Hi, the regional assistive-equipment service is going out to tender for passive dynamic arm supports, and I want us in it. The users have muscle disease or a spinal injury: they can steer an arm but can't hold it up. With the forearm resting in our support, they should be able to eat, drink and reach across a table by themselves. It must move with next to no effort, have nothing to charge, and not push a frame into the chest of someone sitting close to the table. Start with the right-arm version. Plan on 800 a year.

It has to carry an arm load of anything from 0.55 to 3 kg. A carer sets that by hand, without tools, in steps no coarser than a third of a kilo, and the setting must never slip with an arm in it. The hand needs 270 mm of height, from plate to mouth, and the lift shouldn't wander more than 15% over that stretch. Reach is at least 500 mm from where it's fixed, with the hand down at the plate. It goes on the edge of whatever table they have, 10 to 50 mm thick, with no drilling. Carers carry it around, so 3 kg at most.

The tender is strict on safety and long life. Twice the rated load at full reach must do no damage. If whatever does the lifting breaks, the arm mustn't simply drop. Sooner or later an arm will slip out on the heaviest setting, and nothing may break then either. There must also be a way to secure it when nobody's in it. Units come back, get wiped down and go to the next user, so forearm position must be adjustable, and padding and anything that tires must be replaceable at the service's depot.

## Design

**What 3 kg does at full reach**

Two directions of movement need different treatment. Sideways, gravity does no work if every axis is vertical, so plain swinging joints will do. Only the lift needs balancing. I therefore put horizontal links at table level, an upright housing at their end, and one lever that rises and falls.

A single 326 mm link would reach as far as two short ones. But for each position of the housing it leaves only one place for the link, and that place may be the user's chest. Two 120 mm links with an 86 mm corner block between them add up to the same 326 mm and can fold out of the way. The lever pivot sits 17 mm ahead of the last swing axis and 250 mm from the swivel ball. At the lower stop, 30° below level, the ball is still 326 + 17 + 221 = 564 mm out.

The arm hangs about 105 mm beside the lever, so the worst radius is near 0.61 m. Tilting moment at the base is 29.4 N × 0.61 m = 18 N·m, plus about 5 N·m of own weight: 23 N·m. At twice the payload it is 41 N·m.

A slim link, 24 mm deep and 29 mm across its ends, has room for two 12 × 21 × 7 bearings with centres 16.6 mm apart. They carry 23 / 0.0166 = 1.4 kN each, and 2.5 kN at double load. A caged double-row bearing of this size holds about 1.6 kN at rest and loses. I take the full-complement type at 3.1 kN, which leaves 1.25 at double load; the supplier has to confirm that rating. Metal shields replace rubbing seals, because seal drag is what a weak user would feel.

The base pin stands on the clamp plate, held from below by an M8 countersunk screw. At 25 N·m the screw pulls about 15.6 kN, and the 16 mm foot round its 11 mm spigot hole starts to open at 15.6 kN × 2.95 mm = 46 N·m. That is just above the 41 N·m, but preload set by torque scatters by about a quarter, and a slack screw lets the joint open at about 35 N·m. A wider foot or a higher torque has to be worked out.

The clamp is 6 mm S235, 80 mm wide, bent twice. With the load hanging off the table, the plate tips about the pad's edge, 29 mm from the screw: 41 / 0.029 = 1.4 kN. This bends the back of the clamp with 1.4 kN × 40 mm = 56 N·m, or 117 MPa on 480 mm³, half the yield. With the arm over the table, the plate tips about its front edge, 42.5 mm from the screw: 0.96 kN × 40 mm on the 238 mm³ beside the 45 mm opening is 162 MPa, still under 235. The screw's travel takes tables from 8 to 57 mm.

**Lifting without a motor**

A counterweight on the lever's 83 mm tail would need 7.4 N·m / (9.81 × 0.083) = 9 kg. That is three times the whole mass allowed, so it has to be springs.

An extension spring runs from the tail to an anchor below the pivot, and moving the anchor down raises the lift. On the strongest setting, with the lever level, the springs are 124 mm between pins and pull 224 N at a 44 mm arm, which is 9.8 N·m. The load needs 7.4, and the lever and cuff about 1.3. The anchor moves from 24 to 69 mm under the pivot and ends 8 mm ahead of it, because the arm hangs below the beam's line.

One spring could do this, but its breakage would drop the arm. I nest two of opposite hand, so the coils cannot catch: 2.4 mm wire outside and 1.8 mm inside. At full stretch they pull 176 and 99 N, so either one still holds back part of the weight.

For the setting, a 1.5 mm pitch screw would need 45 turns over the 68 mm of travel. A toothed track is quicker. Twelve seats, 2.35° apart on a 150 mm radius, give steps of at most about 0.3 kg. A carriage on four small bearings carries the anchor, and a pull ring with a cross pin drops into the teeth. The teeth are round-headed hooks, so the springs' own pull traps the pin. The ring comes out by finger force only with the lever near the top, where the springs hardly pull along the track. The top seat needs no hook, since the carriage is at the end of its groove there.

**When the arm slips out**

On the strongest setting the springs throw the empty lever up with about 11 J. A horn on each lever half meets a rubber block, 16 mm deep in the direction of the blow, in each cheek. I estimate 1.15 kN a horn, 76 N·m in all. The springs are wound shut before the lever stops, so their front anchor sits on a rocker that gives way by up to 25°.

The same blow puts 76 / 0.0166 = 4.6 kN on the swing bearings, 1.5 times their static rating. At 76 against 46 N·m it also opens the base joint for an instant, and it can twist the corner block's core past first yield at the middle of its length. There is no damper, so the swing itself is not slowed, and it can hit the user's face. The lever needs one that resists only fast movement, up and down, can be renewed at the depot, and keeps the blow plus the 5 N·m of own weight under the 41 N·m of double load. Its size, mass, drag on a weak arm and the speed it leaves at the face have to be worked out. For storage, a rubber-lined ring on the hanger slips over a 20 mm ball on the clamp, and the springs hold it up behind the ball.

**Making 800 a year**

Links and corner block are glass-filled nylon shells over milled 6061 cores. Nylon alone would carry the bearings at a steady 1.4 kN / (21 × 7 mm) = 9.5 MPa and creep loose. Both shells of a link are the same moulding, so one tool makes 3,200 a year, and the block's two shells share another.

Cheeks and lever halves are moulded in the same nylon, with drafted walls. The teeth, roller grooves, ribs and screw bosses come with the shot, and only the pivot bearing seats are bored afterwards. The lever closes with four M3 screws and 14 tapered pegs, which carry the cuff's twist across the seam.

Most pins are turned from tempered 420 stainless with a yield of 600 MPa. Carriage plates, hanger, cuff, elbow stay and elbow cradle are laser-cut sheet, bent where needed, which needs no tooling. Bearings, knobs, the springs' lined bushes, clips, grommet and screws are bought. There are no cables or hoses.

At the far end the polished ball holds two 696 bearings. The hanger hooks over the axle by a slot, and a spring leaf latches it. The cuff turns on an acetal bush. A row of holes lets it move 14 mm forward or back, under a peel-off closed-cell liner.

**Assembly and the depot**

The clamp is built first, then the links, which are joined at the corner block with pressed pins, screwed caps and its shells. The springs go slack into carriage and lever. Lever and carriage then enter the right cheek with the lever raised and a jig holding the springs slightly stretched; the left cheek closes over them. The cuff hooks on last. For a spring change, the pivot caps and the screws under them come off, three more screws part the cheeks, a screw frees the tail pin and an E-clip the front pin. The depot needs the same jig.

**Against the brief**

- *0.55 to 3 kg:* not shown. The lowest seat gives at least 29.6 N from the lower stop to 45° above level, against 29.4 N needed. The springs' tolerance can eat that, so they must pull harder. Beyond 45° the lift falls off. That is for the present anchor; the sum must be redone for the shifted one, and test weights must confirm it.
- *Steps and setting by hand:* met as drawn, about 0.3 kg at most against 0.33, but only with the lever raised; the shifted anchor needs this sum again.
- *Setting never slips:* hooked under load on eleven seats, held by the groove's end on the top one; to be tested.
- *270 mm of height:* met as travel, 338 mm on most seats and about 300 mm on the lightest. There the lever lands on the pull ring and stops some 36 mm higher, so whether the hand still gets down to the plate is to be tested.
- *Lift within 15%:* missed on the lightest seat, at 18%. The second is at 14%, the rest within 11%. The anchor must sit further forward on its rocker; how far has to be worked out for all twelve, as their lift shifts too.
- *500 mm reach:* met, 564 mm.
- *10 to 50 mm tables, no drilling:* met, 8 to 57 mm.
- *3 kg mass:* about 2.5 kg estimated without the damper, which leaves 0.5 kg for it; to be weighed with the damper in.
- *Double load:* bearings and clamp hold on paper, the damper's weight not yet counted; the base joint needs its wider foot or higher torque, and lever, housing and hanger their sums; the complete arm is to be tested with it.
- *Broken spring:* one spring remains, but the inner one alone keeps only 99 of 275 N. Missed until the damper slows the fall, which is then to be tested. Fatigue margin over the full stroke is thin, about 1.14 on the inner spring; the buyer must say how many lifts the tender expects, and both springs be cycled to that, loops included.
- *Arm slips out:* missed until the damper is in, then to be tested from the lower stop on the strongest seat, checking the speed at face height, and for notchy bearings and a twisted corner block. The rubber's stiffness is still a guess.
- *Securing it:* met by the parking ball.
- *Nothing to charge:* met, springs do all the lifting.
- *Low effort, clearance at the chest, wiping down:* to be tested with users and the service's own wipes.
- *Forearm position, padding and springs:* met, 14 mm each way; the liner peels off, the glued elbow pad is scraped off and renewed, and the lifting springs need the jig. The pull ring's return spring is shut between pressed plates, so the depot must be sold whole carriages.
- *Right arm, 800 a year:* met; the clamp already has the second stud hole for a left-arm build.

The model that follows has neither the damper nor the shifted anchor yet. Both hold up its release: the first protects the user, and the second brings the lightest seat within the 15%. The stronger springs for 3 kg and the firmer base joint for double load are also still missing, and hold it up too.

design.py (build123d, millimetres) builds the pieces and their assembly, and ends with product, the parts list, where each made piece names the folder of its shop programs. Its other words: bodies: what moves as one, the first standing still; joins: how the copies of a body hold; joints: a tree, each at 0 in the pose drawn; flexible: thin and springy; stops: copies that meet at the end of a range; springs: their two ends; order: each copy with the way it comes from, and how far; show: about six seconds of the product at work; stands: false if it is held, hung or bolted down; mounted: what a wall, door or bench holds; set: formed after fitting; along: threaded on before the wire is fixed; carries: the load of its use; yearly: how many are made in a year; spec: the ratings, loads, sizes and flows of such a product; tools: tool points with their payload. Part 1 of 3:

FILE: design.py
"""Passive a table clamp, two swinging links with a corner block, and a spring-balanced lever that carries a forearm cuff."""
import math
from functools import cache

from build123d import *


BASE_ANGLE, FIRST_BEND, SECOND_BEND, HEADING = 228, 51, 54, -7.5
LEVER_PITCH, HANGER_PITCH, CUFF_YAW = -5, 30, 27

# Bearings: bore, outside, width, inner ring's outside
SWING_BEARING = (12, 21, 7, 14.9)  # 3801 without a cage: two rows of 20 balls of 2.38 bear 3.1 kN at rest
PIVOT_BEARING = (8, 19, 6, 11.5)  # 698 without a cage: 13 balls of 3.175 bear 1.7 kN at rest
SWIVEL_BEARING = (6, 15, 5, 8.9)  # 696
ROLLER_BEARING = (5, 13, 4, 7.6)  # 695
SHIELD_RIM, SHIELD_DEPTH = 1, 0.4
SLIP, RUN, PRESS, CHAMFER = 0.01, 0.03, 0.04, 0.4
SEAT_TIGHT, PIN_TIGHT, MOULD_TIGHT, CAP_TIGHT = 0.01, 0.03, 0.04, 0.4  # bores are so much under their bearing, pin or cap
TAP_DEPTH = 13

# Clamp; its origin is the foot of the base pin
CLAMP_T, CLAMP_W, CLAMP_BACK, CLAMP_FRONT, CLAMP_CORNER = 6, 80, -22, 63.5, 9
CLAMP_BEND = 8  # inside radius
CLAMP_H, JAW_FRONT, JAW_CORNER, ACCESS_D, SPINDLE_X = 86, 44, 25, 19, 21
OPENING_D, OPENING_X, STUD_X, STUD_Y = 45, 33.5, 53.5, 30
BASE_HOLE, BASE_SINK, BASE_SCREW_D, KEY_HOLE = 11, 18.1, 8, 10  # reamed for the base pin's spigot and sunk for ISO 10642 M8; the pad is open under the screw
BASE_SPIGOT_L, BASE_MOUTH, BASE_TAP_DEPTH = 1, 9.6, 16.5
BASE_RELIEF_D, BASE_RELIEF_L = 8.4, 4  # room in the base pin for the plain shank under its screw's head
PAD_T, TABLE_T, TABLE_MIN = 2, 25, 8
BUSH_D, BUSH_FLANGE_D, BUSH_FLANGE_T = 14, 20, 4
SPINDLE_D, SPINDLE_PITCH, SPIGOT_D, SPIGOT_L, CLIP_GROOVE_D, CLIP_D, CLIP_T = 10, 1.5, 7, 8, 5, 11, 0.7
FOOT_D, FOOT_H, FOOT_RECESS_D, FOOT_WEB, FOOT_HUB_D = 35, 9, 24, 5, 16
KNOB_D, KNOB_H, KNOB_HUB_D, KNOB_BORE, KNOB_BORE_L, KNOB_PIN = 40, 26, 14, 8, 15, (3, 14, 6)  # DIN 6336; pin's diameter, length and depth
STUD_D, STUD_H, STUD_BEND, STUD_REACH, STUD_ANGLE, PARK_BALL_D, PARK_THREAD = 6, 16, 7, 18, 16, 20, 9
STUD_NUT = (10, 5, 3)  # ISO 7040 M6: across flats, height, collar
FOOT_Z = -CLAMP_T - 2 * PAD_T - TABLE_T - FOOT_H
JAW_Z = CLAMP_T - CLAMP_H
KNOB_Z = -CLAMP_H - (TABLE_T - TABLE_MIN)
PLATE_Z = KNOB_H - KNOB_Z

# Swing joints
NECK_D, SHOULDER_D, LINK_Z = 16, 14.5, 30.5
WASHER_D, WASHER_T, WASHER_HOLE, END_PLAY = 14.5, 1.5, 5.3, 0.2
SWING_FACE, SPACER_D, LINK_SHOULDER_D = 11.8, 14.5, 19  # the bearings' outer faces lie so far from a link's middle
JOURNAL_SHORT = 0.5  # journals end so far inside their bearing, so that the end screws clamp the inner rings
KNUCKLE_D, KNUCKLE_HEAD_D, KNUCKLE_SINK, KNUCKLE_SPIGOT_L = 14, 15.2, 16, 2.5  # pin and cap have sunk heads in the ears of the corner block

# Links
LINK_L, LINK_END, LINK_WAIST, LINK_H, LINK_EDGE, LINK_DRAFT = 120, 14.5, 8, 12, 3, 1
SHELL_TOP, SHELL_WALL, SEAM, BEAD = 1.8, 1.8, 0.1, 1.3
LINK_WALL, LINK_INNER_EDGE, LINK_CORE_INSET, LINK_CORE_EDGE = 1.3, 0.8, 1.7, 0.5
LINK_BOSS_D, LINK_BOSS_PLAY = 24, 0.4  # the core's bosses come through the shells and back the bearings over their whole width
LINK_SCREW_X, PANEL_REACH, PANEL_END_R, PANEL_HALF, PANEL_DEPTH = 100, (38, 31), (16, 13.5), (9.5, 5), 0.4  # each panel starts at an arc about its pin
SINK_D, DIMPLE_D, DIMPLE_H, CORE_EDGE = 11.4, 11.6, 1.8, 0.8
LINK_CORE_H = LINK_H - SHELL_TOP

# Corner block; its origin lies midway between its two pins
BLOCK_SPAN, BLOCK_H, BLOCK_EAR, BLOCK_CORNER, BLOCK_BACK, BLOCK_THROAT = 86, 19, 12.5, (57.5, 21), 30.5, 13.5
BLOCK_DRAFT, BLOCK_EDGE, BLOCK_CORNER_R, BLOCK_BLEND, BLOCK_SCREW = 3, 2.5, 4, 7, (19, 17)
FORK_H, FORK_X, FORK_DEPTH, FORK_POST, FORK_R = 12.5, 25, 17, 15, 4.5
BLOCK_CORE_INSET, BLOCK_CORE_BACK, BLOCK_CORE_R = 3.2, 23, 2
BLOCK_CORE_H = BLOCK_H - SHELL_WALL

# Housing: x forward, y up from the second link, z outward
HOUSING_Z, PIVOT, WALL, CHEEK_DRAFT = 11.5, (17, 132), 3, 4
CHEEK_FACE = (11.5, 0.04, 0.135)  # half width at the origin, and its growth along x and y
TRACK_CENTRE, TRACK_R, FRONT_R, HEAD_R = (-77.5, 66.5), 150, 147.5, 24
SEATS, SEAT_TOP, SEAT_STEP, RACK_END, RACK_Z, PAWL_D, PAWL_L = 12, 7, 2.35, 1.9, 13, 4, 26
HOOK_ANGLE, HOOK_RUN = 45, 0.35  # each seat curves so far in under the round head of its tooth; the carriage backs off by so many degrees to clear it
SLOT_HALF, SLOT_FOOT, SPRING_GAP, LEVER_GAP, PAWL_PLAY = 3.4, 9.3, 12.4, 16, 0.3
TOE, TOE_R, THROAT_R, BROW_R, HEEL_X, HEEL_R, CHEEK_EDGE = (0, 16.5), 13.5, 41.5, 70, 50, 9, 7
LEVER_WAY, LEDGE = [(90, 170), (-27, 170), (-27, 75), (3, 95)], [(22, -2.6), (71, 0.5)]  # the front wall ends in the ledge, the lower stop, given as the lowered lever sees it
SPRING_WAY_OUTLINE = [(-27, 120), (-27, 48), (9, 40), (15, 27), (30, 32), (40, 50), (40, 120)]
GATE = (13, 2.6)
POCKET, POCKET_Z, POCKET_FLOOR = [(28, 20.5), (49, 20.5), (43, 41)], 13.5, 1.6
SCALE_R, SCALE_DEPTH = (135.5, 141.5), 0.7
RIB_Y, RIB_T = (52, 70, 88), 2
PIVOT_SEAT_Z, PIVOT_BOSS_D, PIVOT_BORE_D, CAP_D, CAP_Z, CAP_T = 17, 25, 16.5, 23, 27.3, 1.3
BUFFER_ANGLE, BUFFER_R, BUFFER_L, BUFFER_T, BUFFER_WALL = -70, (26.5, 39.5), 16, 8, 4  # the upper stop: a rubber block in each cheek, whose face points from the pivot at this angle
OVERTRAVEL, HORN_WAY = 16, 68  # degrees that a lever let go may run into the buffers, and that its horn takes up behind the face
GROOVE_R, GROOVE_PLAY, GROOVE_OVERRUN, RAIL_Z = 137, 0.3, 0.1, 6.6  # the rollers' groove; its closed ends lie so many degrees beyond the carriage's travel
TIES, TIE_D, TIE_SHOULDER_D, TIE_SEAT_Z, TIE_GAP = [(12, 15.7), (35, 15.7)], 8, 11, 11.3, 0.5  # the bosses stop short of each other, so their shoulders clamp the foot block
TOP_TIE_D, TOP_TIE_SEAT_Z, TOP_TIE_L = 7, 23.5, 30  # the third screw's boss backs the buffers and passes under the lowered lever
FOOT_BLOCK_W, FOOT_BLOCK_H, FOOT_BLOCK_END, FOOT_SPIGOT_L, TIE_SLOT = 16, 11, 41, 10.5, 0.5  # the front boss lies in a slot, so much longer than wide
LEVER_RANGE = (-25, 65)

# Carriage and pull ring: x outward along the track's radius, from midway between the rollers; angles are about the track's centre
RING_D, RING_BORE, RING_T, RING_PLACE, NOSE_R, PAWL_LAG = 28, 19, 6, (158, 2), 4.5, 3
ROLLER_ANGLE, ROLLER_Z, ROLLER_SEAT_D, ROLLER_COLLAR_D = 3.8, 7, 6, 7  # the axles' collars space the plates, and their seats the bearings
CARRIAGE_T, CARRIAGE_Z, CARRIAGE_RIM, CARRIAGE_BACK, CARRIAGE_WAIST = 3, 3.2, 4.6, (-31, 0), (-9, -4.5)  # the waist clears the foot block
GUIDE_X, GUIDE_D, GUIDE_PLAY, PULL, SHOULDER_HALF, SHOULDER_L, SLIDE_END = -18, 5, 0.2, 5.7, 9, 4, -38.5
RETURN_WIRE, RETURN_D, RETURN_COILS, RETURN_FREE, RETURN_L = 0.6, 5, 9, 18, 14  # 7 N seated, 17 N pulled

# Rocker: it carries the springs' front anchor, rests on the guide pin, and gives way when the springs are wound shut and the lever runs on into its buffers
ANCHOR_PLACE, ROCKER_AT, ROCKER_SWING = (103, 14), (-29, -10), 25  # the anchor runs from plumb under the pivot to a little ahead of it, as the arm hangs below the beam's line
ROCKER_Z, ROCKER_RIM, ROCKER_KNEE = 6.3, 4.4, [(-27.5, 18.5), (-28, 18)]  # the knee clears the coils
SPRING_PIN_D, SPRING_PIN_HEAD, SPRING_PIN_CLIP = 4, (6.5, 1), (3.2, 7, 0.6)  # DIN 6799 3.2: groove, outside, thickness

# Springs: a left-hand one inside a right-hand one; they share the work, and each holds the arm back if the other breaks
MAIN_COIL, INNER_COIL = (2.4, 24, 19.5, 30), (1.8, 18.4, 23.5, 15)  # wire, outside, coils and initial tension
MAIN_STAND, INNER_STAND, TAIL_BOSS_D = 4.8, 7.3, 9  # the coils start so far from the pins
LOOP_BUSH, LOOP_COLLAR_D, LOOP_FLANK, LOOP_PLAY = (4, 5.5, 10), 12, 30, 0.1  # the inner loop lies on the bush, the main loop over it on the flanks of two collars

# Lever: x along the beam from the pivot, y up, z outward
LEVER_L, BEAM_Y, BEAM_TOP, BEAM_END, BEAM_EDGE, LEVER_DRAFT = 250, 10, 20, 235.5, 2.5, 3
BEAM_ROWS = [(15, -3, 3.5), (14.8, -1, 4.5), (13.5, 1.5, 9), (12.5, 2, 10.5), (12, 1, 8), (11.5, -0.5, 3.5)]  # half width, underside and lower radius, at even steps
HUB_R, HUB_HALF, HUB_GROOVE, HUB_STEP = 24.5, 15.5, 1.5, (0.9, 13)  # the rim steps down by so much, so far from the seam
TAIL_PIN, TAIL_R, TAIL_RISE, TAIL_HALF, TAIL_WALL = (-81, 17), 11, 1.8, 14.5, 2
TAIL_RECESS_D, TAIL_SEAT_Z, TAIL_TAP_DEPTH, TAIL_SCREW, TAIL_WASHER = 7, 13.3, 7.5, (2.5, 6), (2.7, 6, 0.5)  # ISO 7380 and ISO 7089 M2.5 keep the tail pin in
WINDOW, RECESS, RECESS_DEPTH = [(-64, 8), (-30, 5)], [(133, 3.5), (227, 7.5)], 1.6  # x and half width
WINDOW_EDGE, SEAM_GROOVE = 1, 0.5
COIL_RELIEF = (13, 0.6, 6)  # length, depth and half width of the relief in the tail's top wall for the main spring's first coils
KEEL_RELIEF, KEEL_RELIEF_HALF = -7.5, 10  # the keel's tip is cut back to this height, so far from the seam, for the last coils
CHANNEL_END, BOX_START, BOX_BLEND, RING_SLOT, RING_SLOT_HALF = 30, (12, -18), 4, (68, 77.5), 3.9  # from its start on the beam is a closed box
RING_DIP, RING_SLOT_TOP = 5.5, 27  # the slot is so shallow that a rib across it lands on the ring's rim and leaves the finger hole open
BEAM_RIBS, KEY_X, KEY_PIN = (92, 115, 138, 161, 184, 210), 196, (4, 20)
PEG_X, PEG_D, PEG_TOP, PEG_RISE = (22, 44, *BEAM_RIBS[:-1]), 3, 15.8, 3.4  # tapered pegs, which the screws draw tight, carry the cuff's twist across both seams
LEVER_SCREWS, LEVER_SEAT_Z, LEVER_BOSS_D, LEVER_INSERT_L = (33, 103.5, 172.5, 222), 7, 9, 4  # M3, from the left; the last passes through the ball's stem
HORN_T, HORN_HALF, HORN_TIP, HORN_HEEL, HORN_WEB_END = 6.2, 17, 9.5, (17, -29.5), 100  # the horn meets the buffer; its web is thicker than the hub's wall and runs back into the tail
HORN_ROOT, HORN_KEEL, HORN_FILLET, HORN_TOE = 22, [(10, 17.5), (-11, 18.5), (-28, 31)], 9, 55  # its flange sweeps round the root, and the hub's keel leads on into the beam's floor
HUB_BORE, HUB_COLLAR_D, HUB_NIP, HUB_WASHER_D, WAIST_D, WAIST_HALF = 10, 13, 0.15, 15.5, 5.5, 9  # the seat is so much shorter than the hub's wall is thick; the waist clears the spring
PIVOT_WASHER = (5.3, 10, 1)  # ISO 7089 M5
STEM_D, STEM_L, STEM_SPIGOT_D, STEM_TIP, STEM_HOLE = 10, 61, 8, 6, 3.5

# Swivel; its origin is the ball's centre, z points toward the arm
BALL_D, BALL_FLAT, BALL_BORE, SWIVEL_ROLL = 34, 14.5, 12.5, 22  # this is the build for a right arm
AXLE_THREAD_L, COLLAR_D, COLLAR_Z, AXLE_NECK_D, AXLE_HEAD_D, AXLE_HEAD_T = 6, 18, 18, 8, 13, 1.3
CATCH_D, CATCH_H = 10, 2  # the latch leaf drops over this boss and rests on the head
COLLAR_FLATS, HOOK_PLAY = 16, 0.4  # flats for a spanner; the hanger's play on the neck

# Hanger, in the flat: x from the axle downward, y rearward; bends are place, angle and inside radius
HANGER_T, HANGER_TOP_R, HANGER_END_R, CUFF_AXIS = 3, 13.5, 14, (155, 25)
HANGER_BENDS = [(16.6, 26, 6), (44.9, 31, 6), (67.5, 33, 6), (127, 32, 6)]  # the radii are the least for C45
HANGER_ROWS = [(15, 0), (17.5, 0), (20, 0), (18, 21)]  # half width and rearward offset at each bend
RIVET_D, LEAF_RIVETS, BRACKET_RIVETS = 3, (39.5, 4.8), (60, 7.3)
LEAF_T, LEAF_HALF, LEAF_TAB, LEAF_KICK, LEAF_R = 0.6, 11, 21.5, (-11, 12, 2.5), 3
FLARE_W, FLARE_END, FLARE_BEND = 13, 19.5, (12, 25, 2.5)  # the ramp over the mouth of the slot
BRACKET_T, BRACKET_W, BRACKET_BEND, EYE_X, EYE_D, EYE_BORE = 2, 11, (47, -90, 3), 72, 32, 25
GROMMET_D, GROMMET_BORE, GROMMET_LIP = 30, 20.5, 2.5  # passes the parking ball freely; the springs hold it up behind the ball

# Cuff: x outward, y toward the hand, z up from the hanger
CUFF_PIN_D, CUFF_PIN_HEAD, CUFF_BUSH_D, CUFF_FLANGE = 8, (22, 1.5), 10, (20, 1)
SPANNER_HOLES, SPANNER_HOLE_D = [(-8, 0), (8, 0)], 2.5  # in the pin's head
SADDLE_D, SADDLE_TOP, SPINE_W, SPINE_L, SPINE_T, SPINE_START, SPINE_RELIEF, CUFF_Z = 29, 9, 12, 51, 7, 12, 16.5, 13.5
CUFF_SCREWS, CUFF_STEP, CUFF_HOLE, CUFF_SINK = (22, 43), 7, 3.2, 5.6  # a row of holes for ISO 14581 M3 sets the cuff two steps forward or back
CUFF_T, CUFF_FLAT, CUFF_R, CUFF_FLANGE_H, CUFF_REAR, CUFF_TIP, CUFF_CORNER = 2, 6, 32, 12, (-17, -9), (92, 68), 10
LINER_T, LINER_MARGIN = 3, 0.5
STAY_T, STAY_W, STAY_RIVETS, STAY_PIVOT = 4, 13, (-2, 18), (-109, 77)
STAY_BENDS = [(-74, 30, 5), (-34, -30, 5)]  # cranked toward the body, so that the cradle passes the lever
CRADLE_T, CRADLE_W, CRADLE_TILT, CRADLE_EAR, CRADLE_SLOPE, CRADLE_PAD = 3, 26, 47, 10, 15, 22
CRADLE_SPAN, CRADLE_R, CRADLE_HOLE, CRADLE_SINK = 88, 4, 4.5, 8.5  # sunk for ISO 14581 M4
ELBOW_PAD_D, ELBOW_PAD_T = 36, 5

BOTTOM, TOP = (Align.CENTER, Align.CENTER, Align.MIN), (Align.CENTER, Align.CENTER, Align.MAX)
FLIP, UPRIGHT, UP = Rot(180, 0, 0), Rot(90, 0, 0), (0, 0, 1)


def polar(radius, angle, centre=(0, 0)):
    return centre[0] + radius * math.cos(math.radians(angle)), centre[1] + radius * math.sin(math.radians(angle))


def heading(a, b):
    return math.degrees(math.atan2(b[1] - a[1], b[0] - a[0]))


def meeting(a, ra, b, rb, side):
    """The point at ra from a and rb from b, to the left (1) or right (-1) of the line from a to b."""
    span = math.dist(a, b)
    return polar(ra, heading(a, b) + side * math.degrees(math.acos((ra ** 2 + span ** 2 - rb ** 2) / (2 * ra * span))), a)


def lean(angle, height):
    return height * math.tan(math.radians(angle))


def drafted(outline, z0, z1, angle):
    """An outline raised from z0 to z1, with its sides leaning in by the angle."""
    with BuildPart() as body:
        extrude(Pos(0, 0, z0) * outline, z1 - z0, dir=UP)
        draft([f for f in body.faces() if abs(f.normal_at().Z) < 0.5], Plane.XY.offset(z0), angle)
    return body.part


def rib(length, thickness, height):
    """A moulded rib along X whose free edge lies on z = 0."""
    with BuildPart() as wall:
        with BuildSketch(Plane.YZ):
            Trapezoid(thickness + 0.2, height, 89.3, rotation=180, align=(Align.CENTER, Align.MAX))
        extrude(amount=length / 2, both=True)
    return wall.part


def turned(profile):
    """A round piece about Z from its (radius, z) outline."""
    with BuildPart() as piece:
        with BuildSketch(Plane.XZ):
            Polygon(*profile, align=None)
        revolve(axis=Axis.Z)
    return piece.part


def stepped(steps, ends=(CHAMFER, CHAMFER)):
    """The outside of a shaft as (radius, z), from (diameter, from, to) steps, with chamfered ends."""
    points = [(d / 2, z) for d, z0, z1 in steps for z in (z0, z1)]
    (r0, z0), (r1, z1) = points[0], points[-1]
    return [(r0 - ends[0], z0), (r0, z0 + ends[0]), *points[1:-1], (r1, z1 - ends[1]), (r1 - ends[1], z1)]


def shaft(outside, bore=0):
    return turned([(bore / 2, outside[0][1]), *outside, (bore / 2, outside[-1][1])])


# Sheet metal: a blank in XY is folded about lines along Y


def k_factor(radius, thickness):
    return 0.38 if radius <= thickness else 0.43 if radius <= 3 * thickness else 0.5


def allowance(angle, radius, thickness):
    return math.radians(abs(angle)) * (radius + k_factor(radius, thickness) * thickness)


def facets(bends, thickness, base=0):
    """Where the flat's coordinates lie for each flat stretch; the stretch numbered base stays put."""
    places = [Location()]
    for x, angle, radius in bends:
        half, z = allowance(angle, radius, thickness) / 2, thickness + radius if angle > 0 else -radius
        places.append(places[-1] * Pos(x - half, 0, z) * Rot(0, -angle, 0) * Pos(-x - half, 0, -z))
    return [places[base].inverse() * place for place in places]


def folded(blank, thickness, bends, base=0):
    places = facets(bends, thickness, base)
    zones = [(x - allowance(a, r, thickness) / 2, x + allowance(a, r, thickness) / 2) for x, a, r in bends]
    limits = [-500, *(x for zone in zones for x in zone), 500]
    solids = []
    for place, x0, x1 in zip(places, limits[::2], limits[1::2]):
        stretch = blank.face() & Face.make_rect(x1 - x0, 1000, Plane(((x0 + x1) / 2, 0, 0)))
        solids += [place * Solid.extrude(face, (0, 0, thickness)) for face in stretch.faces()]
    for place, (x0, x1), (_, angle, radius) in zip(places, zones, bends):
        z, count = thickness + radius if angle > 0 else -radius, 12
        spans = [(blank.face() & Edge.make_line((x, -500), (x, 500))).bounding_box() for x in (x0 + (x1 - x0) * i / count for i in range(count + 1))]
        sections = [Wire.make_polygon([(x0, s.min.Y, 0), (x0, s.max.Y, 0), (x0, s.max.Y, thickness), (x0, s.min.Y, thickness)]) for s in spans]
        axis = Axis((x0, 0, z), (0, -1 if angle > 0 else 1, 0))
        if max(abs(s.min.Y - spans[0].min.Y) + abs(s.max.Y - spans[0].max.Y) for s in spans) < 1e-4:
            solids.append(place * Solid.revolve(Face(sections[0]), abs(angle), axis))
        else:
            solids.append(place * Solid.make_loft([w.rotate(axis, abs(angle) * i / count) for i, w in enumerate(sections)]))
    return solids[0].fuse(*solids[1:], tol=1e-4).clean() if bends else solids[0]


# Clamp

CLAMP_OUTER = CLAMP_BEND + CLAMP_T
CLAMP_ARC = allowance(90, CLAMP_BEND, CLAMP_T)
CLAMP_WEB = CLAMP_H - 2 * CLAMP_OUTER
CLAMP_BENDS = [(CLAMP_BACK + CLAMP_OUTER - 1.5 * CLAMP_ARC - CLAMP_WEB, -90, CLAMP_BEND), (CLAMP_BACK + CLAMP_OUTER - CLAMP_ARC / 2, -90, CLAMP_BEND)]
STUD_PLACES = [(STUD_X, STUD_Y), (STUD_X, -STUD_Y)]


def clamp_blank():
    jaw_end = CLAMP_BENDS[0][0] - CLAMP_ARC / 2 - (JAW_FRONT - CLAMP_BACK - CLAMP_OUTER)
    with BuildSketch() as blank:
        with Locations((jaw_end, 0)):
            Rectangle(CLAMP_FRONT - jaw_end, CLAMP_W, align=(Align.MIN, Align.CENTER))
        fillet(blank.vertices().group_by(Axis.X)[0], JAW_CORNER)
        fillet(blank.vertices().group_by(Axis.X)[-1], CLAMP_CORNER)
        with Locations((OPENING_X, 0)):
            Circle(OPENING_D / 2, mode=Mode.SUBTRACT)
    return blank.sketch


def make_clamp_body():
    with BuildPart() as body:
        add(Pos(0, 0, -CLAMP_T) * folded(clamp_blank(), CLAMP_T, CLAMP_BENDS, base=2))
        with Locations(*STUD_PLACES):  # M6 for the parking stud; the second serves the build for a left arm
            Hole(STUD_D / 2, CLAMP_T)
        with Locations(Pos(0, 0, -CLAMP_T) * FLIP):
            CounterSinkHole(BASE_HOLE / 2, BASE_SINK / 2, CLAMP_T, 90)
        with Locations((0, 0, JAW_Z)):  # way in for the key
            Hole(ACCESS_D / 2, CLAMP_T)
        with Locations((SPINDLE_X, 0, JAW_Z)):
            Hole(BUSH_D / 2, CLAMP_T)
    return body.part


def table_pad_blank():
    edge = CLAMP_BACK + CLAMP_OUTER
    with BuildSketch() as blank:
        with Locations((edge, 0)):
            Rectangle(CLAMP_FRONT - edge, CLAMP_W, align=(Align.MIN, Align.CENTER))
        fillet(blank.vertices().group_by(Axis.X)[-1], CLAMP_CORNER)
        with Locations((OPENING_X, 0)):
            Circle(OPENING_D / 2, mode=Mode.SUBTRACT)
        Circle(KEY_HOLE / 2, mode=Mode.SUBTRACT)
    return blank.sketch


def make_table_pad():
    with BuildPart() as pad:
        extrude(table_pad_blank(), PAD_T)
    return pad.part


def foot_pad_blank():
    with BuildSketch() as blank:
        Circle(FOOT_D / 2)
        Circle(FOOT_RECESS_D / 2, mode=Mode.SUBTRACT)
    return blank.sketch


def make_foot_pad():
    with BuildPart() as pad:
        extrude(foot_pad_blank(), PAD_T)
    return pad.part


CLAMP_BUSH = stepped([(BUSH_D + PRESS, -CLAMP_T, 0), (BUSH_FLANGE_D, 0, BUSH_FLANGE_T)])


def make_clamp_bush():
    with BuildPart() as bush:
        add(shaft(CLAMP_BUSH))
        with Locations((0, 0, BUSH_FLANGE_T)):
            Hole(SPINDLE_D / 2)  # M10
    return bush.part


SPINDLE_THREAD_L = FOOT_Z - KNOB_Z
CLIP_Z = FOOT_WEB + END_PLAY
SPINDLE = stepped([(KNOB_BORE - 2 * SLIP, 1 - SPINDLE_THREAD_L - KNOB_BORE_L, -SPINDLE_THREAD_L), (SPINDLE_D, -SPINDLE_THREAD_L, 0), (SPIGOT_D - 0.1, 0, SPIGOT_L)])


def make_clamp_spindle():
    with BuildPart() as spindle:
        add(shaft(SPINDLE))
        with BuildSketch(Plane.XY.offset(CLIP_Z)):  # groove for DIN 6799 5
            Circle(SPIGOT_D)
            Circle(CLIP_GROOVE_D / 2, mode=Mode.SUBTRACT)
        extrude(amount=CLIP_T + 0.1, mode=Mode.SUBTRACT)
        with Locations((0, 0, -SPINDLE_THREAD_L - KNOB_PIN[2])):
            Cylinder((KNOB_PIN[0] - PIN_TIGHT) / 2, 2 * SPINDLE_D, rotation=(90, 0, 0), mode=Mode.SUBTRACT)
    return spindle.part


CLAMP_FOOT = [(FOOT_HUB_D / 2, 0), (FOOT_D / 2, FOOT_H / 2), (FOOT_D / 2, FOOT_H - CHAMFER), (FOOT_D / 2 - CHAMFER, FOOT_H)]


def make_clamp_foot():
    with BuildPart() as foot:
        add(shaft(CLAMP_FOOT))
        with Locations((0, 0, FOOT_H)):
            CounterBoreHole(SPIGOT_D / 2, FOOT_RECESS_D / 2, FOOT_H - FOOT_WEB)
    return foot.part


STUD_END = STUD_REACH + PARK_THREAD - 8.5


def make_parking_stud():
    with BuildPart() as stud:
        with BuildLine(Plane.XZ) as path:
            FilletPolyline((0, -CLAMP_T), (0, STUD_H), (STUD_END, STUD_H), radius=STUD_BEND)
        with BuildSketch(Plane.XY.offset(-CLAMP_T)):
            Circle(STUD_D / 2)
        sweep(path=path.wire())
    return stud.part


# Swing joints

JOURNAL_D = SWING_BEARING[0] - SLIP
JOURNAL_L = 2 * SWING_FACE - JOURNAL_SHORT
SEAT_Z = LINK_Z - SWING_FACE
BASE_PIN = stepped([(BASE_HOLE - PIN_TIGHT, -BASE_SPIGOT_L, 0), (NECK_D, 0, SEAT_Z - 1), (SHOULDER_D, SEAT_Z - 1, SEAT_Z), (JOURNAL_D, SEAT_Z, SEAT_Z + JOURNAL_L)], (0.2, CHAMFER))
FOOT_BLOCK_Y = TIES[0][1] - FOOT_BLOCK_H / 2
NECK_L = HOUSING_Z + FOOT_BLOCK_Y - SWING_FACE
HOUSING_PIN = stepped([(SWING_BEARING[0] + PRESS, -NECK_L - FOOT_SPIGOT_L, -NECK_L), (NECK_D, -NECK_L, -1), (SHOULDER_D, -1, 0), (JOURNAL_D, 0, JOURNAL_L)])
SPACER_L = 2 * (SWING_FACE - SWING_BEARING[2])
SWING_SPACER = stepped([(SPACER_D, 0, 1), (LINK_SHOULDER_D - 0.5, 1, SPACER_L - 1), (SPACER_D, SPACER_L - 1, SPACER_L)], (0.2, 0.2))
END_WASHER = stepped([(WASHER_D, 0, WASHER_T)], (0.1, CHAMFER))
KNUCKLE_TOP = BLOCK_CORE_H - 0.1


def knuckle(start, d, lift):
    """A journal from z = start, a shoulder for the inner ring, and a head that stands so far off its countersink."""
    cone = lambda across: (across / 2, BLOCK_CORE_H + lift - (KNUCKLE_SINK - across) / 2)
    return [*stepped([(JOURNAL_D, start, SWING_FACE)], (CHAMFER, 0))[:-1], (d / 2 - 0.2, SWING_FACE), (d / 2, SWING_FACE + 0.2), cone(d), cone(KNUCKLE_HEAD_D), (KNUCKLE_HEAD_D / 2, KNUCKLE_TOP)]


BLOCK_PIN = knuckle(KNUCKLE_SPIGOT_L + JOURNAL_SHORT - SWING_FACE, KNUCKLE_D + PIN_TIGHT, 0)
KNUCKLE_CAP = knuckle(SWING_FACE - KNUCKLE_SPIGOT_L, KNUCKLE_D - SLIP, 0.1)


def make_base_pin():
    with BuildPart() as pin:
        add(shaft(BASE_PIN))
        with Locations(Pos(0, 0, -BASE_SPIGOT_L) * FLIP):
            Hole(BASE_SCREW_D / 2, BASE_TAP_DEPTH)  # M8
            CounterSinkHole(BASE_RELIEF_D / 2, BASE_MOUTH / 2, BASE_RELIEF_L, 90)
        with Locations((0, 0, SEAT_Z + JOURNAL_L)):
            Hole(2.5, TAP_DEPTH)  # M5
    return pin.part


def make_housing_pin():
    with BuildPart() as pin:
        add(shaft(HOUSING_PIN))
        with Locations((0, 0, JOURNAL_L)):
            Hole(2.5, TAP_DEPTH)  # M5
    return pin.part


def make_block_pin():
    with BuildPart() as pin:
        add(shaft(BLOCK_PIN))
        with Locations(Pos(0, 0, BLOCK_PIN[0][1]) * FLIP):
            Hole(2.5, TAP_DEPTH)  # M5
    return pin.part


def make_knuckle_cap():
    with BuildPart() as cap:
        add(shaft(KNUCKLE_CAP))
        with Locations((0, 0, KNUCKLE_TOP)):
            CounterSinkHole(WASHER_HOLE / 2, SINK_D / 2, KNUCKLE_TOP, 90)
    return cap.part


def make_swing_spacer():
    with BuildPart() as spacer:
        add(shaft(SWING_SPACER))
        Hole(SWING_BEARING[0] / 2 + 0.1)
    return spacer.part


def make_end_washer():
    with BuildPart() as washer:
        add(shaft(END_WASHER))
        Hole(WASHER_HOLE / 2)
    return washer.part


# Links

LINK_AXES = [(0, 0), (LINK_L, 0)]


def link_outline(inset=0):
    """Two round ends and a waist of two tangent arcs."""
    waist_r = ((LINK_L / 2) ** 2 + LINK_WAIST ** 2 - LINK_END ** 2) / (2 * (LINK_END - LINK_WAIST))
    end = LINK_END - inset
    x, y = polar(end, math.degrees(math.atan2(waist_r + LINK_WAIST, LINK_L / 2)))
    with BuildSketch() as outline:
        with BuildLine():
            ThreePointArc((x, y), (-end, 0), (x, -y))
            ThreePointArc((LINK_L - x, y), (LINK_L + end, 0), (LINK_L - x, -y))
            for side in (1, -1):
                ThreePointArc((x, side * y), (LINK_L / 2, side * (LINK_WAIST - inset)), (LINK_L - x, side * y))
        make_face()
    return outline.sketch


def bead(radius):
    """The small rounded ridge at a shell's seam."""
    with BuildPart() as ridge:
        Cylinder(radius + BEAD, BEAD + 0.2, align=BOTTOM)
        fillet(ridge.edges().group_by(Axis.Z)[-1], BEAD)
    return Pos(0, 0, SEAM) * ridge.part


def countersink(top):
    """Seat of an ISO 10642 M5 screw, down to the start of the clearance hole under it."""
    return [(0, top + 1), (SINK_D / 2, top + 1), (SINK_D / 2, top), (2.75, top + 2.75 - SINK_D / 2)]


def dimple(z):
    return turned([(0, z + 1), (DIMPLE_D / 2 + 1, z + 1), (DIMPLE_D / 2 - DIMPLE_H, z - DIMPLE_H), (0, z - DIMPLE_H)])


@cache
def link_skin():
    with BuildPart() as skin:
        extrude(Pos(0, 0, SEAM) * link_outline(), LINK_H - SEAM, taper=LINK_DRAFT)
        fillet(skin.edges().group_by(Axis.Z)[-1], LINK_EDGE)
        with Locations(*LINK_AXES):
            add(bead(LINK_END))
            with Locations((0, 0, LINK_CORE_H - 1)):
                Cone((LINK_BOSS_D + LINK_BOSS_PLAY) / 2, LINK_BOSS_D / 2 + LINK_BOSS_PLAY, SHELL_TOP + 1, align=BOTTOM, mode=Mode.SUBTRACT)
        with BuildSketch(Plane.XY.offset(LINK_H)) as panels:
            for axis, turn, reach, radius in zip(LINK_AXES, (0, 180), PANEL_REACH, PANEL_END_R):
                with Locations(Pos(*axis) * Rot(0, 0, turn)):
                    Polygon((0, PANEL_HALF[0]), (0, -PANEL_HALF[0]), (reach, -PANEL_HALF[1]), (reach, PANEL_HALF[1]), align=None)
                    Circle(radius, mode=Mode.SUBTRACT)
            fillet(panels.vertices(), 0.8)
        extrude(amount=-PANEL_DEPTH, mode=Mode.SUBTRACT)
        with Locations((LINK_SCREW_X, 0)):
            add(turned([*countersink(LINK_H - PANEL_DEPTH), (2.75, LINK_CORE_H - DIMPLE_H), (0, LINK_CORE_H - DIMPLE_H)]), mode=Mode.SUBTRACT)
    return skin.part


@cache
def link_room():
    with BuildPart() as room:
        extrude(link_outline(LINK_WALL), LINK_CORE_H, taper=LINK_DRAFT)
        fillet(room.edges().group_by(Axis.Z)[-1], LINK_INNER_EDGE)
        with Locations((LINK_SCREW_X, 0)):
            add(dimple(LINK_CORE_H), mode=Mode.SUBTRACT)
    return room.part


def make_link_shell():
    with BuildPart() as shell:
        add(link_skin())
        add(link_room(), mode=Mode.SUBTRACT)
    return shell.part


LINK_BORE = SWING_BEARING[1] - SEAT_TIGHT
LINK_SEAT_L = SWING_FACE - SPACER_L / 2 + 0.05  # the shoulder is a little narrower than the spacer, so the bearings are not preloaded


def make_link_core():
    with BuildPart() as core:
        extrude(link_outline(LINK_CORE_INSET), LINK_CORE_H)
        chamfer(core.edges().group_by(Axis.Z)[-1], LINK_CORE_EDGE)
        with Locations(*[(*axis, SWING_FACE) for axis in LINK_AXES]):
            Cylinder(LINK_BOSS_D / 2, SWING_FACE, align=TOP)
            CounterBoreHole(LINK_SHOULDER_D / 2, LINK_BORE / 2, LINK_SEAT_L)
            CounterSinkHole(LINK_BORE / 2, LINK_BORE / 2 + CHAMFER, LINK_SEAT_L, 90)
        with Locations((LINK_SCREW_X, 0, LINK_CORE_H)):
            CounterSinkHole(2.5, DIMPLE_D / 2, counter_sink_angle=90)  # M5
        mirror(about=Plane.XY)
    return core.part


# Corner block

BLOCK_AXES = [(-BLOCK_SPAN / 2, 0), (BLOCK_SPAN / 2, 0)]


@cache
def block_outline(inset=0):
    """A bowed back, two round ears and a hollow throat."""
    half, (cx, cy) = BLOCK_SPAN / 2, BLOCK_CORNER
    throat_r = (half ** 2 + BLOCK_THROAT ** 2 - BLOCK_EAR ** 2) / (2 * (BLOCK_EAR + BLOCK_THROAT))
    inner = polar(BLOCK_EAR, math.degrees(math.atan2(BLOCK_THROAT - throat_r, -half)), (half, 0))
    outer = polar(BLOCK_EAR, math.degrees(math.atan2(cy, cx - half) - math.acos(BLOCK_EAR / math.hypot(cx - half, cy))), (half, 0))
    with BuildSketch() as outline:
        with BuildLine():
            ThreePointArc((-cx, cy), (0, BLOCK_BACK), (cx, cy))
            ThreePointArc((-inner[0], inner[1]), (0, BLOCK_THROAT), inner)
            for side in (1, -1):
                Line((side * cx, cy), (side * outer[0], outer[1]))
                ThreePointArc((side * outer[0], outer[1]), (side * half, -BLOCK_EAR), (side * inner[0], inner[1]))
        make_face()
        fillet(outline.vertices().group_by(Axis.Y)[-1], BLOCK_CORNER_R)
        if inset:
            offset(amount=-inset)
    return outline.sketch


def block_body(inset, foot):
    """The drafted block, with a blend along its back that runs out toward the corners."""
    top, back = BLOCK_H - inset, BLOCK_BACK - inset
    with BuildPart() as body:
        add(drafted(block_outline(inset), foot, top, BLOCK_DRAFT))
        fillet(body.edges().group_by(Axis.Z)[-1], BLOCK_EDGE - inset)
        with BuildSketch(Plane.YZ) as blend:
            Polygon((back - BLOCK_BLEND - 3, top + 0.3), (back + 0.3, top + 0.3), (back + 0.3, -1), (back + 9, -1), (back + 9, top + 9), (back - BLOCK_BLEND - 3, top + 9), align=None)
            fillet(blend.vertices().sort_by_distance((back, top))[0], BLOCK_BLEND + 3 - inset)
        extrude(amount=BLOCK_SPAN, both=True, mode=Mode.SUBTRACT)
    return body.part


@cache
def block_skin():
    corner = block_outline().edges().filter_by(GeomType.CIRCLE).filter_by(lambda e: abs(e.radius - BLOCK_CORNER_R) < 0.01)
    with BuildPart() as skin:
        add(block_body(0, SEAM))
        with Locations(*[e.arc_center + (e @ 0.5 - e.arc_center) / 4 for e in corner]):
            add(bead(BLOCK_CORNER_R - 1.5))
        with Locations(BLOCK_SCREW):
            add(turned([*countersink(BLOCK_H), (2.75, BLOCK_CORE_H - DIMPLE_H), (0, BLOCK_CORE_H - DIMPLE_H)]), mode=Mode.SUBTRACT)
    return skin.part


@cache
def block_room():
    with BuildPart() as room:
        add(block_body(SHELL_WALL, 0))
        with Locations(BLOCK_SCREW):
            add(dimple(BLOCK_CORE_H), mode=Mode.SUBTRACT)
        with BuildSketch():  # the forks; their edges are the stops of the links
            with Locations((FORK_X, FORK_POST)):
                Rectangle(BLOCK_SPAN / 2, 3 * BLOCK_EAR, align=(Align.MIN, Align.MAX))
            mirror(about=Plane.YZ)
        extrude(amount=FORK_H, taper=LINK_DRAFT)
    return room.part


def make_block_shell():
    with BuildPart() as shell:
        add(block_skin())
        add(block_room(), mode=Mode.SUBTRACT)
    return shell.part


def block_core_outline():
    with BuildSketch() as outline:
        add(block_outline(BLOCK_CORE_INSET + BLOCK_CORE_R))
        split(bisect_by=Plane.XZ.offset(BLOCK_CORE_R - BLOCK_CORE_BACK))
        offset(amount=BLOCK_CORE_R)
    return outline.sketch


def make_block_core():
    with BuildPart() as core:
        extrude(block_core_outline(), BLOCK_CORE_H, both=True)
        chamfer(core.edges().group_by(Axis.Z)[0] + core.edges().group_by(Axis.Z)[-1], CORE_EDGE)
        for side in (Location(), Rot(0, 180, 0)):
            with Locations(*[side * Pos(*axis, BLOCK_CORE_H) for axis in BLOCK_AXES]):
                CounterSinkHole(KNUCKLE_D / 2, KNUCKLE_SINK / 2, counter_sink_angle=90)
            with Locations(side * Pos(*BLOCK_SCREW, BLOCK_CORE_H)):
                CounterSinkHole(2.5, DIMPLE_D / 2, TAP_DEPTH, 90)  # M5
        with BuildSketch(Plane.XZ.offset(-FORK_DEPTH)):
            with Locations((FORK_X + BLOCK_SPAN / 4, 0), (-FORK_X - BLOCK_SPAN / 4, 0)):
                RectangleRounded(BLOCK_SPAN / 2, 2 * FORK_H, FORK_R)
        extrude(amount=FORK_DEPTH + BLOCK_EAR, mode=Mode.SUBTRACT)
    return core.part


# Housing

PIVOT_SEAT_D = PIVOT_BEARING[1] - 2 * SEAT_TIGHT
SEAT_ANGLES = [SEAT_TOP - SEAT_STEP * i for i in range(SEATS)]
LOWERED = Pos(*PIVOT) * Rot(0, 0, LEVER_PITCH + LEVER_RANGE[0])
BUFFER_SEAT = Pos(*PIVOT) * Rot(0, 0, BUFFER_ANGLE)
BUFFER_W, BUFFER_FLOOR = BUFFER_R[1] - BUFFER_R[0], SPRING_GAP + BUFFER_T
TOP_TIE = tuple((BUFFER_SEAT * Pos(sum(BUFFER_R) / 2, BUFFER_L + BUFFER_WALL)).position)[:2]
CHEEK_INSERTS = [*[(*tie, TIE_GAP) for tie in TIES], (*TOP_TIE, 0)]
SETTING_END = SEAT_ANGLES[-1] - HOOK_RUN


def cheek_face(depth):
    """The cheek's slanted flat face, or a plane so far under it."""
    return Plane((0, 0, CHEEK_FACE[0] - depth), z_dir=(-CHEEK_FACE[1], -CHEEK_FACE[2], 1))


def crescent(inset):
    """A round head and a round toe, with a hollow throat behind and the track's arc in front."""
    throat = meeting(PIVOT, HEAD_R + THROAT_R, TOE, TOE_R + THROAT_R, -1)
    brow = meeting(TRACK_CENTRE, FRONT_R - BROW_R, PIVOT, BROW_R - HEAD_R, -1)
    heel = meeting(TRACK_CENTRE, FRONT_R - HEEL_R, TOE, HEEL_X, 1)
    sole = heading(TOE, heel) - math.degrees(math.acos((TOE_R - HEEL_R) / HEEL_X))
    arcs = [(TOE, TOE_R - inset, heading(TOE, throat), sole), (heel, HEEL_R - inset, sole, heading(TRACK_CENTRE, heel)),
            (TRACK_CENTRE, FRONT_R - inset, heading(TRACK_CENTRE, heel), heading(TRACK_CENTRE, brow)),
            (brow, BROW_R - inset, heading(TRACK_CENTRE, brow), heading(brow, PIVOT)), (PIVOT, HEAD_R - inset, heading(brow, PIVOT), heading(PIVOT, throat)),
            (throat, THROAT_R + inset, heading(throat, TOE), heading(throat, PIVOT))]
    with BuildSketch() as outline:
        with BuildLine():
            edges = [CenterArc(centre, radius, start, (end - start) % 360) for centre, radius, start, end in arcs]
            Line(edges[0] @ 1, edges[1] @ 0)
        make_face()
    return outline.sketch


def cheek_body(inset):
    with BuildPart() as body:
        add(drafted(crescent(inset), 0, 2 * HEAD_R, CHEEK_DRAFT))
        split(bisect_by=cheek_face(inset), keep=Keep.BOTTOM)
        fillet(body.faces().filter_by(GeomType.PLANE).sort_by(Axis.Z)[-1].edges(), CHEEK_EDGE - inset)
    return body.part


def sector(centre, r0, r1, a0, a1):
    with BuildSketch() as band:
        with BuildLine():
            arcs = [CenterArc(centre, r, a0, a1 - a0) for r in (r0, r1)]
            Line(arcs[0] @ 0, arcs[1] @ 0)
            Line(arcs[0] @ 1, arcs[1] @ 1)
        make_face()
    return band.sketch


def pocket_outline(grow):
    with BuildSketch() as outline:
        Polygon(*POCKET, align=None)
        fillet(outline.vertices(), 2.5)
        if grow:
            offset(amount=grow)
    return outline.sketch


@cache
def rack():
    """One row of round-headed hooks. The springs' pull holds the pawl pin under a head, so the ring comes out only with the lever raised, where that pull is gone."""
    half, lean_in = (PAWL_D + PAWL_PLAY) / 2, HOOK_ANGLE - 90 - PAWL_LAG
    reach = math.radians(SEAT_STEP) * (TRACK_R + half) / 2
    seats = [polar(TRACK_R + PAWL_PLAY / 2, angle, TRACK_CENTRE) for angle in (*SEAT_ANGLES, SEAT_ANGLES[-1] - SEAT_STEP)]
    heads = [polar(reach, heading(TRACK_CENTRE, seat) - lean_in, seat) for seat in seats]
    head_r, root, crown = reach - half, FRONT_R - WALL + 0.5, math.dist(TRACK_CENTRE, heads[0])
    with BuildSketch() as row:
        with BuildLine():
            start = end = polar(crown, SEAT_TOP + RACK_END, TRACK_CENTRE)
            for n, (seat, head, below) in enumerate(zip(seats, heads, heads[1:])):
                inward, out, down = heading(head, seat), heading(TRACK_CENTRE, seat), heading(head, below)
                if n:
                    end = ThreePointArc(end, polar(head_r, out, head), polar(head_r, inward, head)) @ 1
                else:  # the top seat has no hook: the carriage is at the end of its groove there
                    side = polar(half, out + PAWL_LAG + 90, seat)
                    end = Polyline(end, polar(half, out + PAWL_LAG, side), side) @ 1
                end = ThreePointArc(end, polar(half, out + 180, seat), polar(half, inward, seat)) @ 1
                end = RadiusArc(end, polar(head_r, down + 180, below), -reach - half) @ 1
            foot = SEAT_ANGLES[-1] - RACK_END
            Polyline(end, polar(crown, foot, TRACK_CENTRE), polar(root, foot, TRACK_CENTRE))
            Line(CenterArc(TRACK_CENTRE, root, foot, SEAT_TOP + RACK_END - foot) @ 1, start)
        make_face()
    return drafted(row.sketch, 0, RACK_Z, 0.6)

@cache
def scale_recess():
    """The sunk band beside the teeth, with a tick for each seat."""
    with BuildPart() as ticks:
        with BuildSketch():
            with Locations(*[Pos(*polar(SCALE_R[1] - 2, a, TRACK_CENTRE)) * Rot(0, 0, a) for a in SEAT_ANGLES]):
                Rectangle(3, 1)
        extrude(amount=2 * HEAD_R)
        split(bisect_by=cheek_face(2 * SCALE_DEPTH))
    with BuildPart() as band:
        extrude(sector(TRACK_CENTRE, *SCALE_R, SEAT_ANGLES[-1] - 1.5, SEAT_ANGLES[0] + 1.5), 2 * HEAD_R, dir=(0, 0, 1))
        split(bisect_by=cheek_face(SCALE_DEPTH))
        add(ticks.part)
    return band.part


def screw_hole(start, seat):
    """A moulded counterbore for ISO 4762 M3."""
    return turned([(0, start), (1.7, start), (1.8, seat), (3.1, seat), (3.3, seat + 10), (0, seat + 10)])


def insert_hole(top, floor):
    """The moulded hole for an M3 insert, and under it the room for the screw's tip."""
    return turned([(0, 0), (2, 0), (2, top), (1.7, top), (1.6, floor), (0, floor)])


def roller_groove(grow):
    reach = ROLLER_ANGLE + GROOVE_OVERRUN
    with BuildSketch() as groove:
        with BuildLine() as path:
            CenterArc(TRACK_CENTRE, GROOVE_R, SETTING_END + PAWL_LAG - reach, SEAT_TOP - SETTING_END + 2 * reach)
        SlotArc(path.wire(), ROLLER_BEARING[1] + GROOVE_PLAY + 2 * grow)
    return groove.sketch


def wall(length, thickness, z):
    """A moulded wall on the rectangle from the origin, whose free edge lies at z."""
    with BuildSketch() as edge:
        Rectangle(length, thickness, align=Align.MIN)
    return drafted(edge.sketch, z, 2 * HEAD_R, -0.6)


def stop_walls():
    """The rails round the rollers' groove, and the buffer's back wall with a rib behind it and two under the buffer."""
    with BuildPart() as walls:
        add(drafted(roller_groove(WALL), RAIL_Z, 2 * HEAD_R, -0.6))
        add(drafted(roller_groove(0), RAIL_Z, 2 * HEAD_R, 0.6), mode=Mode.SUBTRACT)
        add(BUFFER_SEAT * Pos(BUFFER_R[0] - BUFFER_WALL, BUFFER_L + 0.08) * wall(BUFFER_W + BUFFER_WALL + 1, BUFFER_WALL, SPRING_GAP))
        add(BUFFER_SEAT * Pos(BUFFER_R[0], BUFFER_L + 2) * wall(WALL, HEAD_R, LEVER_GAP))
        for x in (BUFFER_R[0] + 1.5, BUFFER_R[1] - 1.5 - RIB_T):
            add(BUFFER_SEAT * Pos(x, 0) * wall(RIB_T, BUFFER_L + 1, BUFFER_FLOOR))
    return walls.part


@cache
def cheek_skin(screwed):
    seat, bore = PIVOT_SEAT_D / 2, PIVOT_BORE_D / 2
    with BuildPart() as skin:
        add(cheek_body(0))
        add(rack())
        with Locations(GATE):  # land for the gate, under the sole
            Box(5, 2, 2, align=(Align.CENTER, Align.MIN, Align.MIN))
        add(scale_recess(), mode=Mode.SUBTRACT)
        extrude(Pos(0, 0, POCKET_Z) * pocket_outline(0), 10, taper=-8, mode=Mode.SUBTRACT)
        with Locations(PIVOT):
            add(turned([(0, LEVER_GAP), (bore, LEVER_GAP), (bore, PIVOT_SEAT_Z), (seat, PIVOT_SEAT_Z), (seat, CAP_Z - CHAMFER), (seat + CHAMFER, CAP_Z),
                        (CAP_D / 2 + 0.6, CAP_Z), (CAP_D / 2 + 1.6, CAP_Z + 8), (0, CAP_Z + 8)]), mode=Mode.SUBTRACT)
        if screwed:
            with Locations(*TIES):
                add(screw_hole(TIE_GAP, TIE_SEAT_Z), mode=Mode.SUBTRACT)
            add(Pos(*TOP_TIE) * screw_hole(0, TOP_TIE_SEAT_Z), mode=Mode.SUBTRACT)
    return skin.part


@cache
def cheek_room(screwed):
    shoulder = FOOT_BLOCK_W / 2
    with BuildSketch() as lever_way:
        Polygon(*LEVER_WAY, *[tuple((LOWERED * Pos(*point)).position)[:2] for point in LEDGE], align=None)
        with Locations(PIVOT):
            Circle(HUB_R + 1.5)
    with BuildPart() as room:
        add(cheek_body(WALL))
        extrude(Pos(0, 0, POCKET_Z - POCKET_FLOOR) * pocket_outline(WALL - 0.5), 10, taper=-8, mode=Mode.SUBTRACT)
        with Locations((*PIVOT, LEVER_GAP)):
            Cone(PIVOT_BOSS_D / 2, PIVOT_BOSS_D / 2 + lean(1, HEAD_R), HEAD_R, align=BOTTOM, mode=Mode.SUBTRACT)
        for y in RIB_Y:
            add(Pos(0, y, SPRING_GAP + 2) * rib(2 * FRONT_R, RIB_T, HEAD_R), mode=Mode.SUBTRACT)
        with Locations(*TIES):  # tapered bosses, tight in the foot block at their roots
            add(turned([(0, TIE_GAP), (TIE_D / 2 - 0.05, TIE_GAP), ((TIE_D + MOULD_TIGHT) / 2, shoulder), (TIE_SHOULDER_D / 2, shoulder), (TIE_SHOULDER_D / 2 + 0.3, HEAD_R), (0, HEAD_R)]), mode=Mode.SUBTRACT)
            if not screwed:
                add(insert_hole(TIE_GAP + 6, TIE_SEAT_Z))
        with BuildSketch():  # way for the spring and the carriage
            Polygon(*SPRING_WAY_OUTLINE, align=None)
        extrude(amount=SPRING_GAP, taper=1)
        sweep_from, sweep_to = BUFFER_ANGLE + LEVER_RANGE[0] - LEVER_RANGE[1], BUFFER_ANGLE + OVERTRAVEL + 4
        add(drafted(sector(PIVOT, HUB_R - 2 * WALL, BUFFER_R[1] + 1.5, sweep_from - 15, sweep_to), 0, BUFFER_FLOOR, 1))  # ways for the horn's flange and web
        add(drafted(sector(PIVOT, HUB_R - 2 * WALL, BUFFER_R[0], sweep_from - HORN_WAY, sweep_to), 0, HORN_HALF + 0.6, 1))
        add(stop_walls(), mode=Mode.SUBTRACT)
        add(drafted(roller_groove(-0.02), RAIL_Z, ROLLER_Z + ROLLER_BEARING[2] + 0.4, 0.6))
        with Locations(TOP_TIE):
            r, flare = TOP_TIE_D / 2, TOP_TIE_SEAT_Z - WALL + 0.5
            root = [(r + 1.5, flare + 1), (r + 1.6, CAP_Z)] if screwed else [(r + 0.35, CAP_Z)]
            add(turned([(0, 0), (r, 0), (r + 0.25, flare - 0.5), *root, (0, CAP_Z)]), mode=Mode.SUBTRACT)
            if not screwed:
                add(insert_hole(6, TOP_TIE_SEAT_Z + 1))
        add(drafted(lever_way.sketch, 0, LEVER_GAP, LEVER_DRAFT))
        with BuildSketch():  # slot for the pull ring
            Polygon((48, SLOT_FOOT), (90, SLOT_FOOT), (90, 125), (54, 125), align=None)
        extrude(amount=SLOT_HALF, taper=1)
        Cylinder(NECK_D / 2 + 0.3, 2 * FOOT_BLOCK_Y, rotation=(90, 0, 0))
    return room.part


def cheek(screwed):
    with BuildPart() as half:
        add(cheek_skin(screwed))
        add(cheek_room(screwed), mode=Mode.SUBTRACT)
    return half.part


def make_right_cheek():
    return cheek(False)


def make_left_cheek():
    with BuildPart() as half:
        mirror(cheek(True), about=Plane.XY)
    return half.part


def buffer_blank():
    with BuildSketch() as blank:
        with Locations((BUFFER_R[0], 0)):
            RectangleRounded(BUFFER_W, BUFFER_L, 1, align=Align.MIN)
    return blank.sketch


def make_stop_buffer():
    with BuildPart() as buffer:
        extrude(buffer_blank(), BUFFER_T)
    return buffer.part


def foot_block_outline():
    """Seen from above."""
    with BuildSketch() as outline:
        Circle(FOOT_BLOCK_W / 2)
        Rectangle(FOOT_BLOCK_END, FOOT_BLOCK_W, align=(Align.MIN, Align.CENTER))
        fillet(outline.vertices().group_by(Axis.X)[-1], 2)
    return outline.sketch


def make_foot_block():
    top = Plane((0, FOOT_BLOCK_Y + FOOT_BLOCK_H, 0), (1, 0, 0), (0, 1, 0))
    with BuildPart() as block:
        extrude(top * foot_block_outline(), -FOOT_BLOCK_H)
        with Locations(top.location, top.offset(-FOOT_BLOCK_H).location * FLIP):
            CounterSinkHole(SWING_BEARING[0] / 2, SWING_BEARING[0] / 2 + CHAMFER, counter_sink_angle=90)
        with Locations(TIES[0]):
            Hole(TIE_D / 2)
        with BuildSketch():
            with Locations(TIES[1]):
                SlotCenterToCenter(TIE_SLOT, TIE_D)
        extrude(amount=FOOT_BLOCK_W, both=True, mode=Mode.SUBTRACT)
    return block.part


CAP_SKIRT = CAP_Z - PIVOT_SEAT_Z - PIVOT_BEARING[2] - 0.2


def cap_skin():
    """The skirt is clear of the seat; six tapered ribs crush into it."""
    r, skirt = CAP_D / 2, PIVOT_SEAT_D / 2 - 0.1
    with BuildPart() as skin:
        add(turned([(0, -CAP_SKIRT), (skirt - 0.1, -CAP_SKIRT), (skirt, 0), (r, 0), (r - 0.05, CAP_T - CHAMFER), (r - 0.5, CAP_T),
                    (r - 3, CAP_T), (r - 3.3, CAP_T - 0.3), (0, CAP_T - 0.3)]))
        with PolarLocations(skirt - 0.35, 6):
            Cone(0.4, 0.45 + CAP_TIGHT / 2, CAP_SKIRT, align=TOP)
    return skin.part


def cap_room():
    r = PIVOT_BEARING[1] / 2 - CAP_T
    return turned([(0, -CAP_SKIRT), (r, -CAP_SKIRT), (r - 0.1, 0), (0, 0)])


def make_pivot_cap():
    with BuildPart() as cap:
        add(cap_skin())
        add(cap_room(), mode=Mode.SUBTRACT)
    return cap.part


# Carriage and pull ring

CARRIAGE_R = polar(GROOVE_R, ROLLER_ANGLE)[0]
PAWL_AT, RING_CENTRE, ANCHOR_AT, *ROLLERS = (polar(*place, (-CARRIAGE_R, 0)) for place in ((TRACK_R, -PAWL_LAG), RING_PLACE, ANCHOR_PLACE, (GROOVE_R, ROLLER_ANGLE), (GROOVE_R, -ROLLER_ANGLE)))
GUIDE_AT = (GUIDE_X, 0)
CARRIAGE_HOLES = [*[(roller, ROLLER_SEAT_D) for roller in ROLLERS], (GUIDE_AT, SPRING_PIN_D), (ROCKER_AT, SPRING_PIN_D)]
RETURN_SEAT = GUIDE_X - GUIDE_D / 2 - RETURN_L
ROCKER_HALF, ROLLER_HALF = ROCKER_Z + CARRIAGE_T, ROLLER_Z + ROLLER_BEARING[2]


def mirrored_steps(steps):
    """A shaft with the same steps to both sides, from (diameter, half length), the thickest first."""
    outer = [(d, z0, z1) for (_, z0), (d, z1) in zip(steps, steps[1:])]
    return stepped([*[(d, -z1, -z0) for d, z0, z1 in outer[::-1]], (steps[0][0], -steps[0][1], steps[0][1]), *outer])


ROLLER_AXLE = mirrored_steps([(ROLLER_COLLAR_D, CARRIAGE_Z), (ROLLER_SEAT_D + PRESS, ROLLER_Z), (ROLLER_BEARING[0] + SEAT_TIGHT / 2, ROLLER_HALF)])
GUIDE_PIN = mirrored_steps([(GUIDE_D, CARRIAGE_Z), (SPRING_PIN_D + PRESS, ROCKER_HALF)])
ROCKER_CLIP_Z = ROCKER_HALF + END_PLAY


def spring_pin(head, tip):
    """A plain pin with its head from z = head upward."""
    return stepped([(SPRING_PIN_D - RUN, -tip, head), (SPRING_PIN_HEAD[0], head, head + SPRING_PIN_HEAD[1])], (0.3, 0.3))


ROCKER_PIN = spring_pin(ROCKER_HALF, ROCKER_CLIP_Z + SPRING_PIN_CLIP[2] + 1.2)


def make_roller_axle():
    with BuildPart() as axle:
        add(shaft(ROLLER_AXLE))
    return axle.part


def make_guide_pin():
    with BuildPart() as pin:
        add(shaft(GUIDE_PIN))
    return pin.part


def make_rocker_pin():
    with BuildPart() as pin:
        add(shaft(ROCKER_PIN))
        with BuildSketch(Plane.XY.offset(-ROCKER_CLIP_Z)):
            Circle(SPRING_PIN_D)
            Circle(SPRING_PIN_CLIP[0] / 2, mode=Mode.SUBTRACT)
        extrude(amount=-SPRING_PIN_CLIP[2] - 0.05, mode=Mode.SUBTRACT)
    return pin.part


def carriage_blank():
    with BuildSketch() as blank:
        Polygon(ROLLERS[0], CARRIAGE_BACK, ROCKER_AT, CARRIAGE_WAIST, ROLLERS[1], align=None)
        offset(amount=CARRIAGE_RIM)
        with Locations(*ROLLERS):
            Circle(ROLLER_BEARING[1] / 2 - 0.5)
    return blank.sketch


def make_carriage_plate():
    with BuildPart() as plate:
        extrude(carriage_blank(), CARRIAGE_T)
        for place, d in CARRIAGE_HOLES:
            with Locations(place):
                Hole(d / 2)
    return plate.part
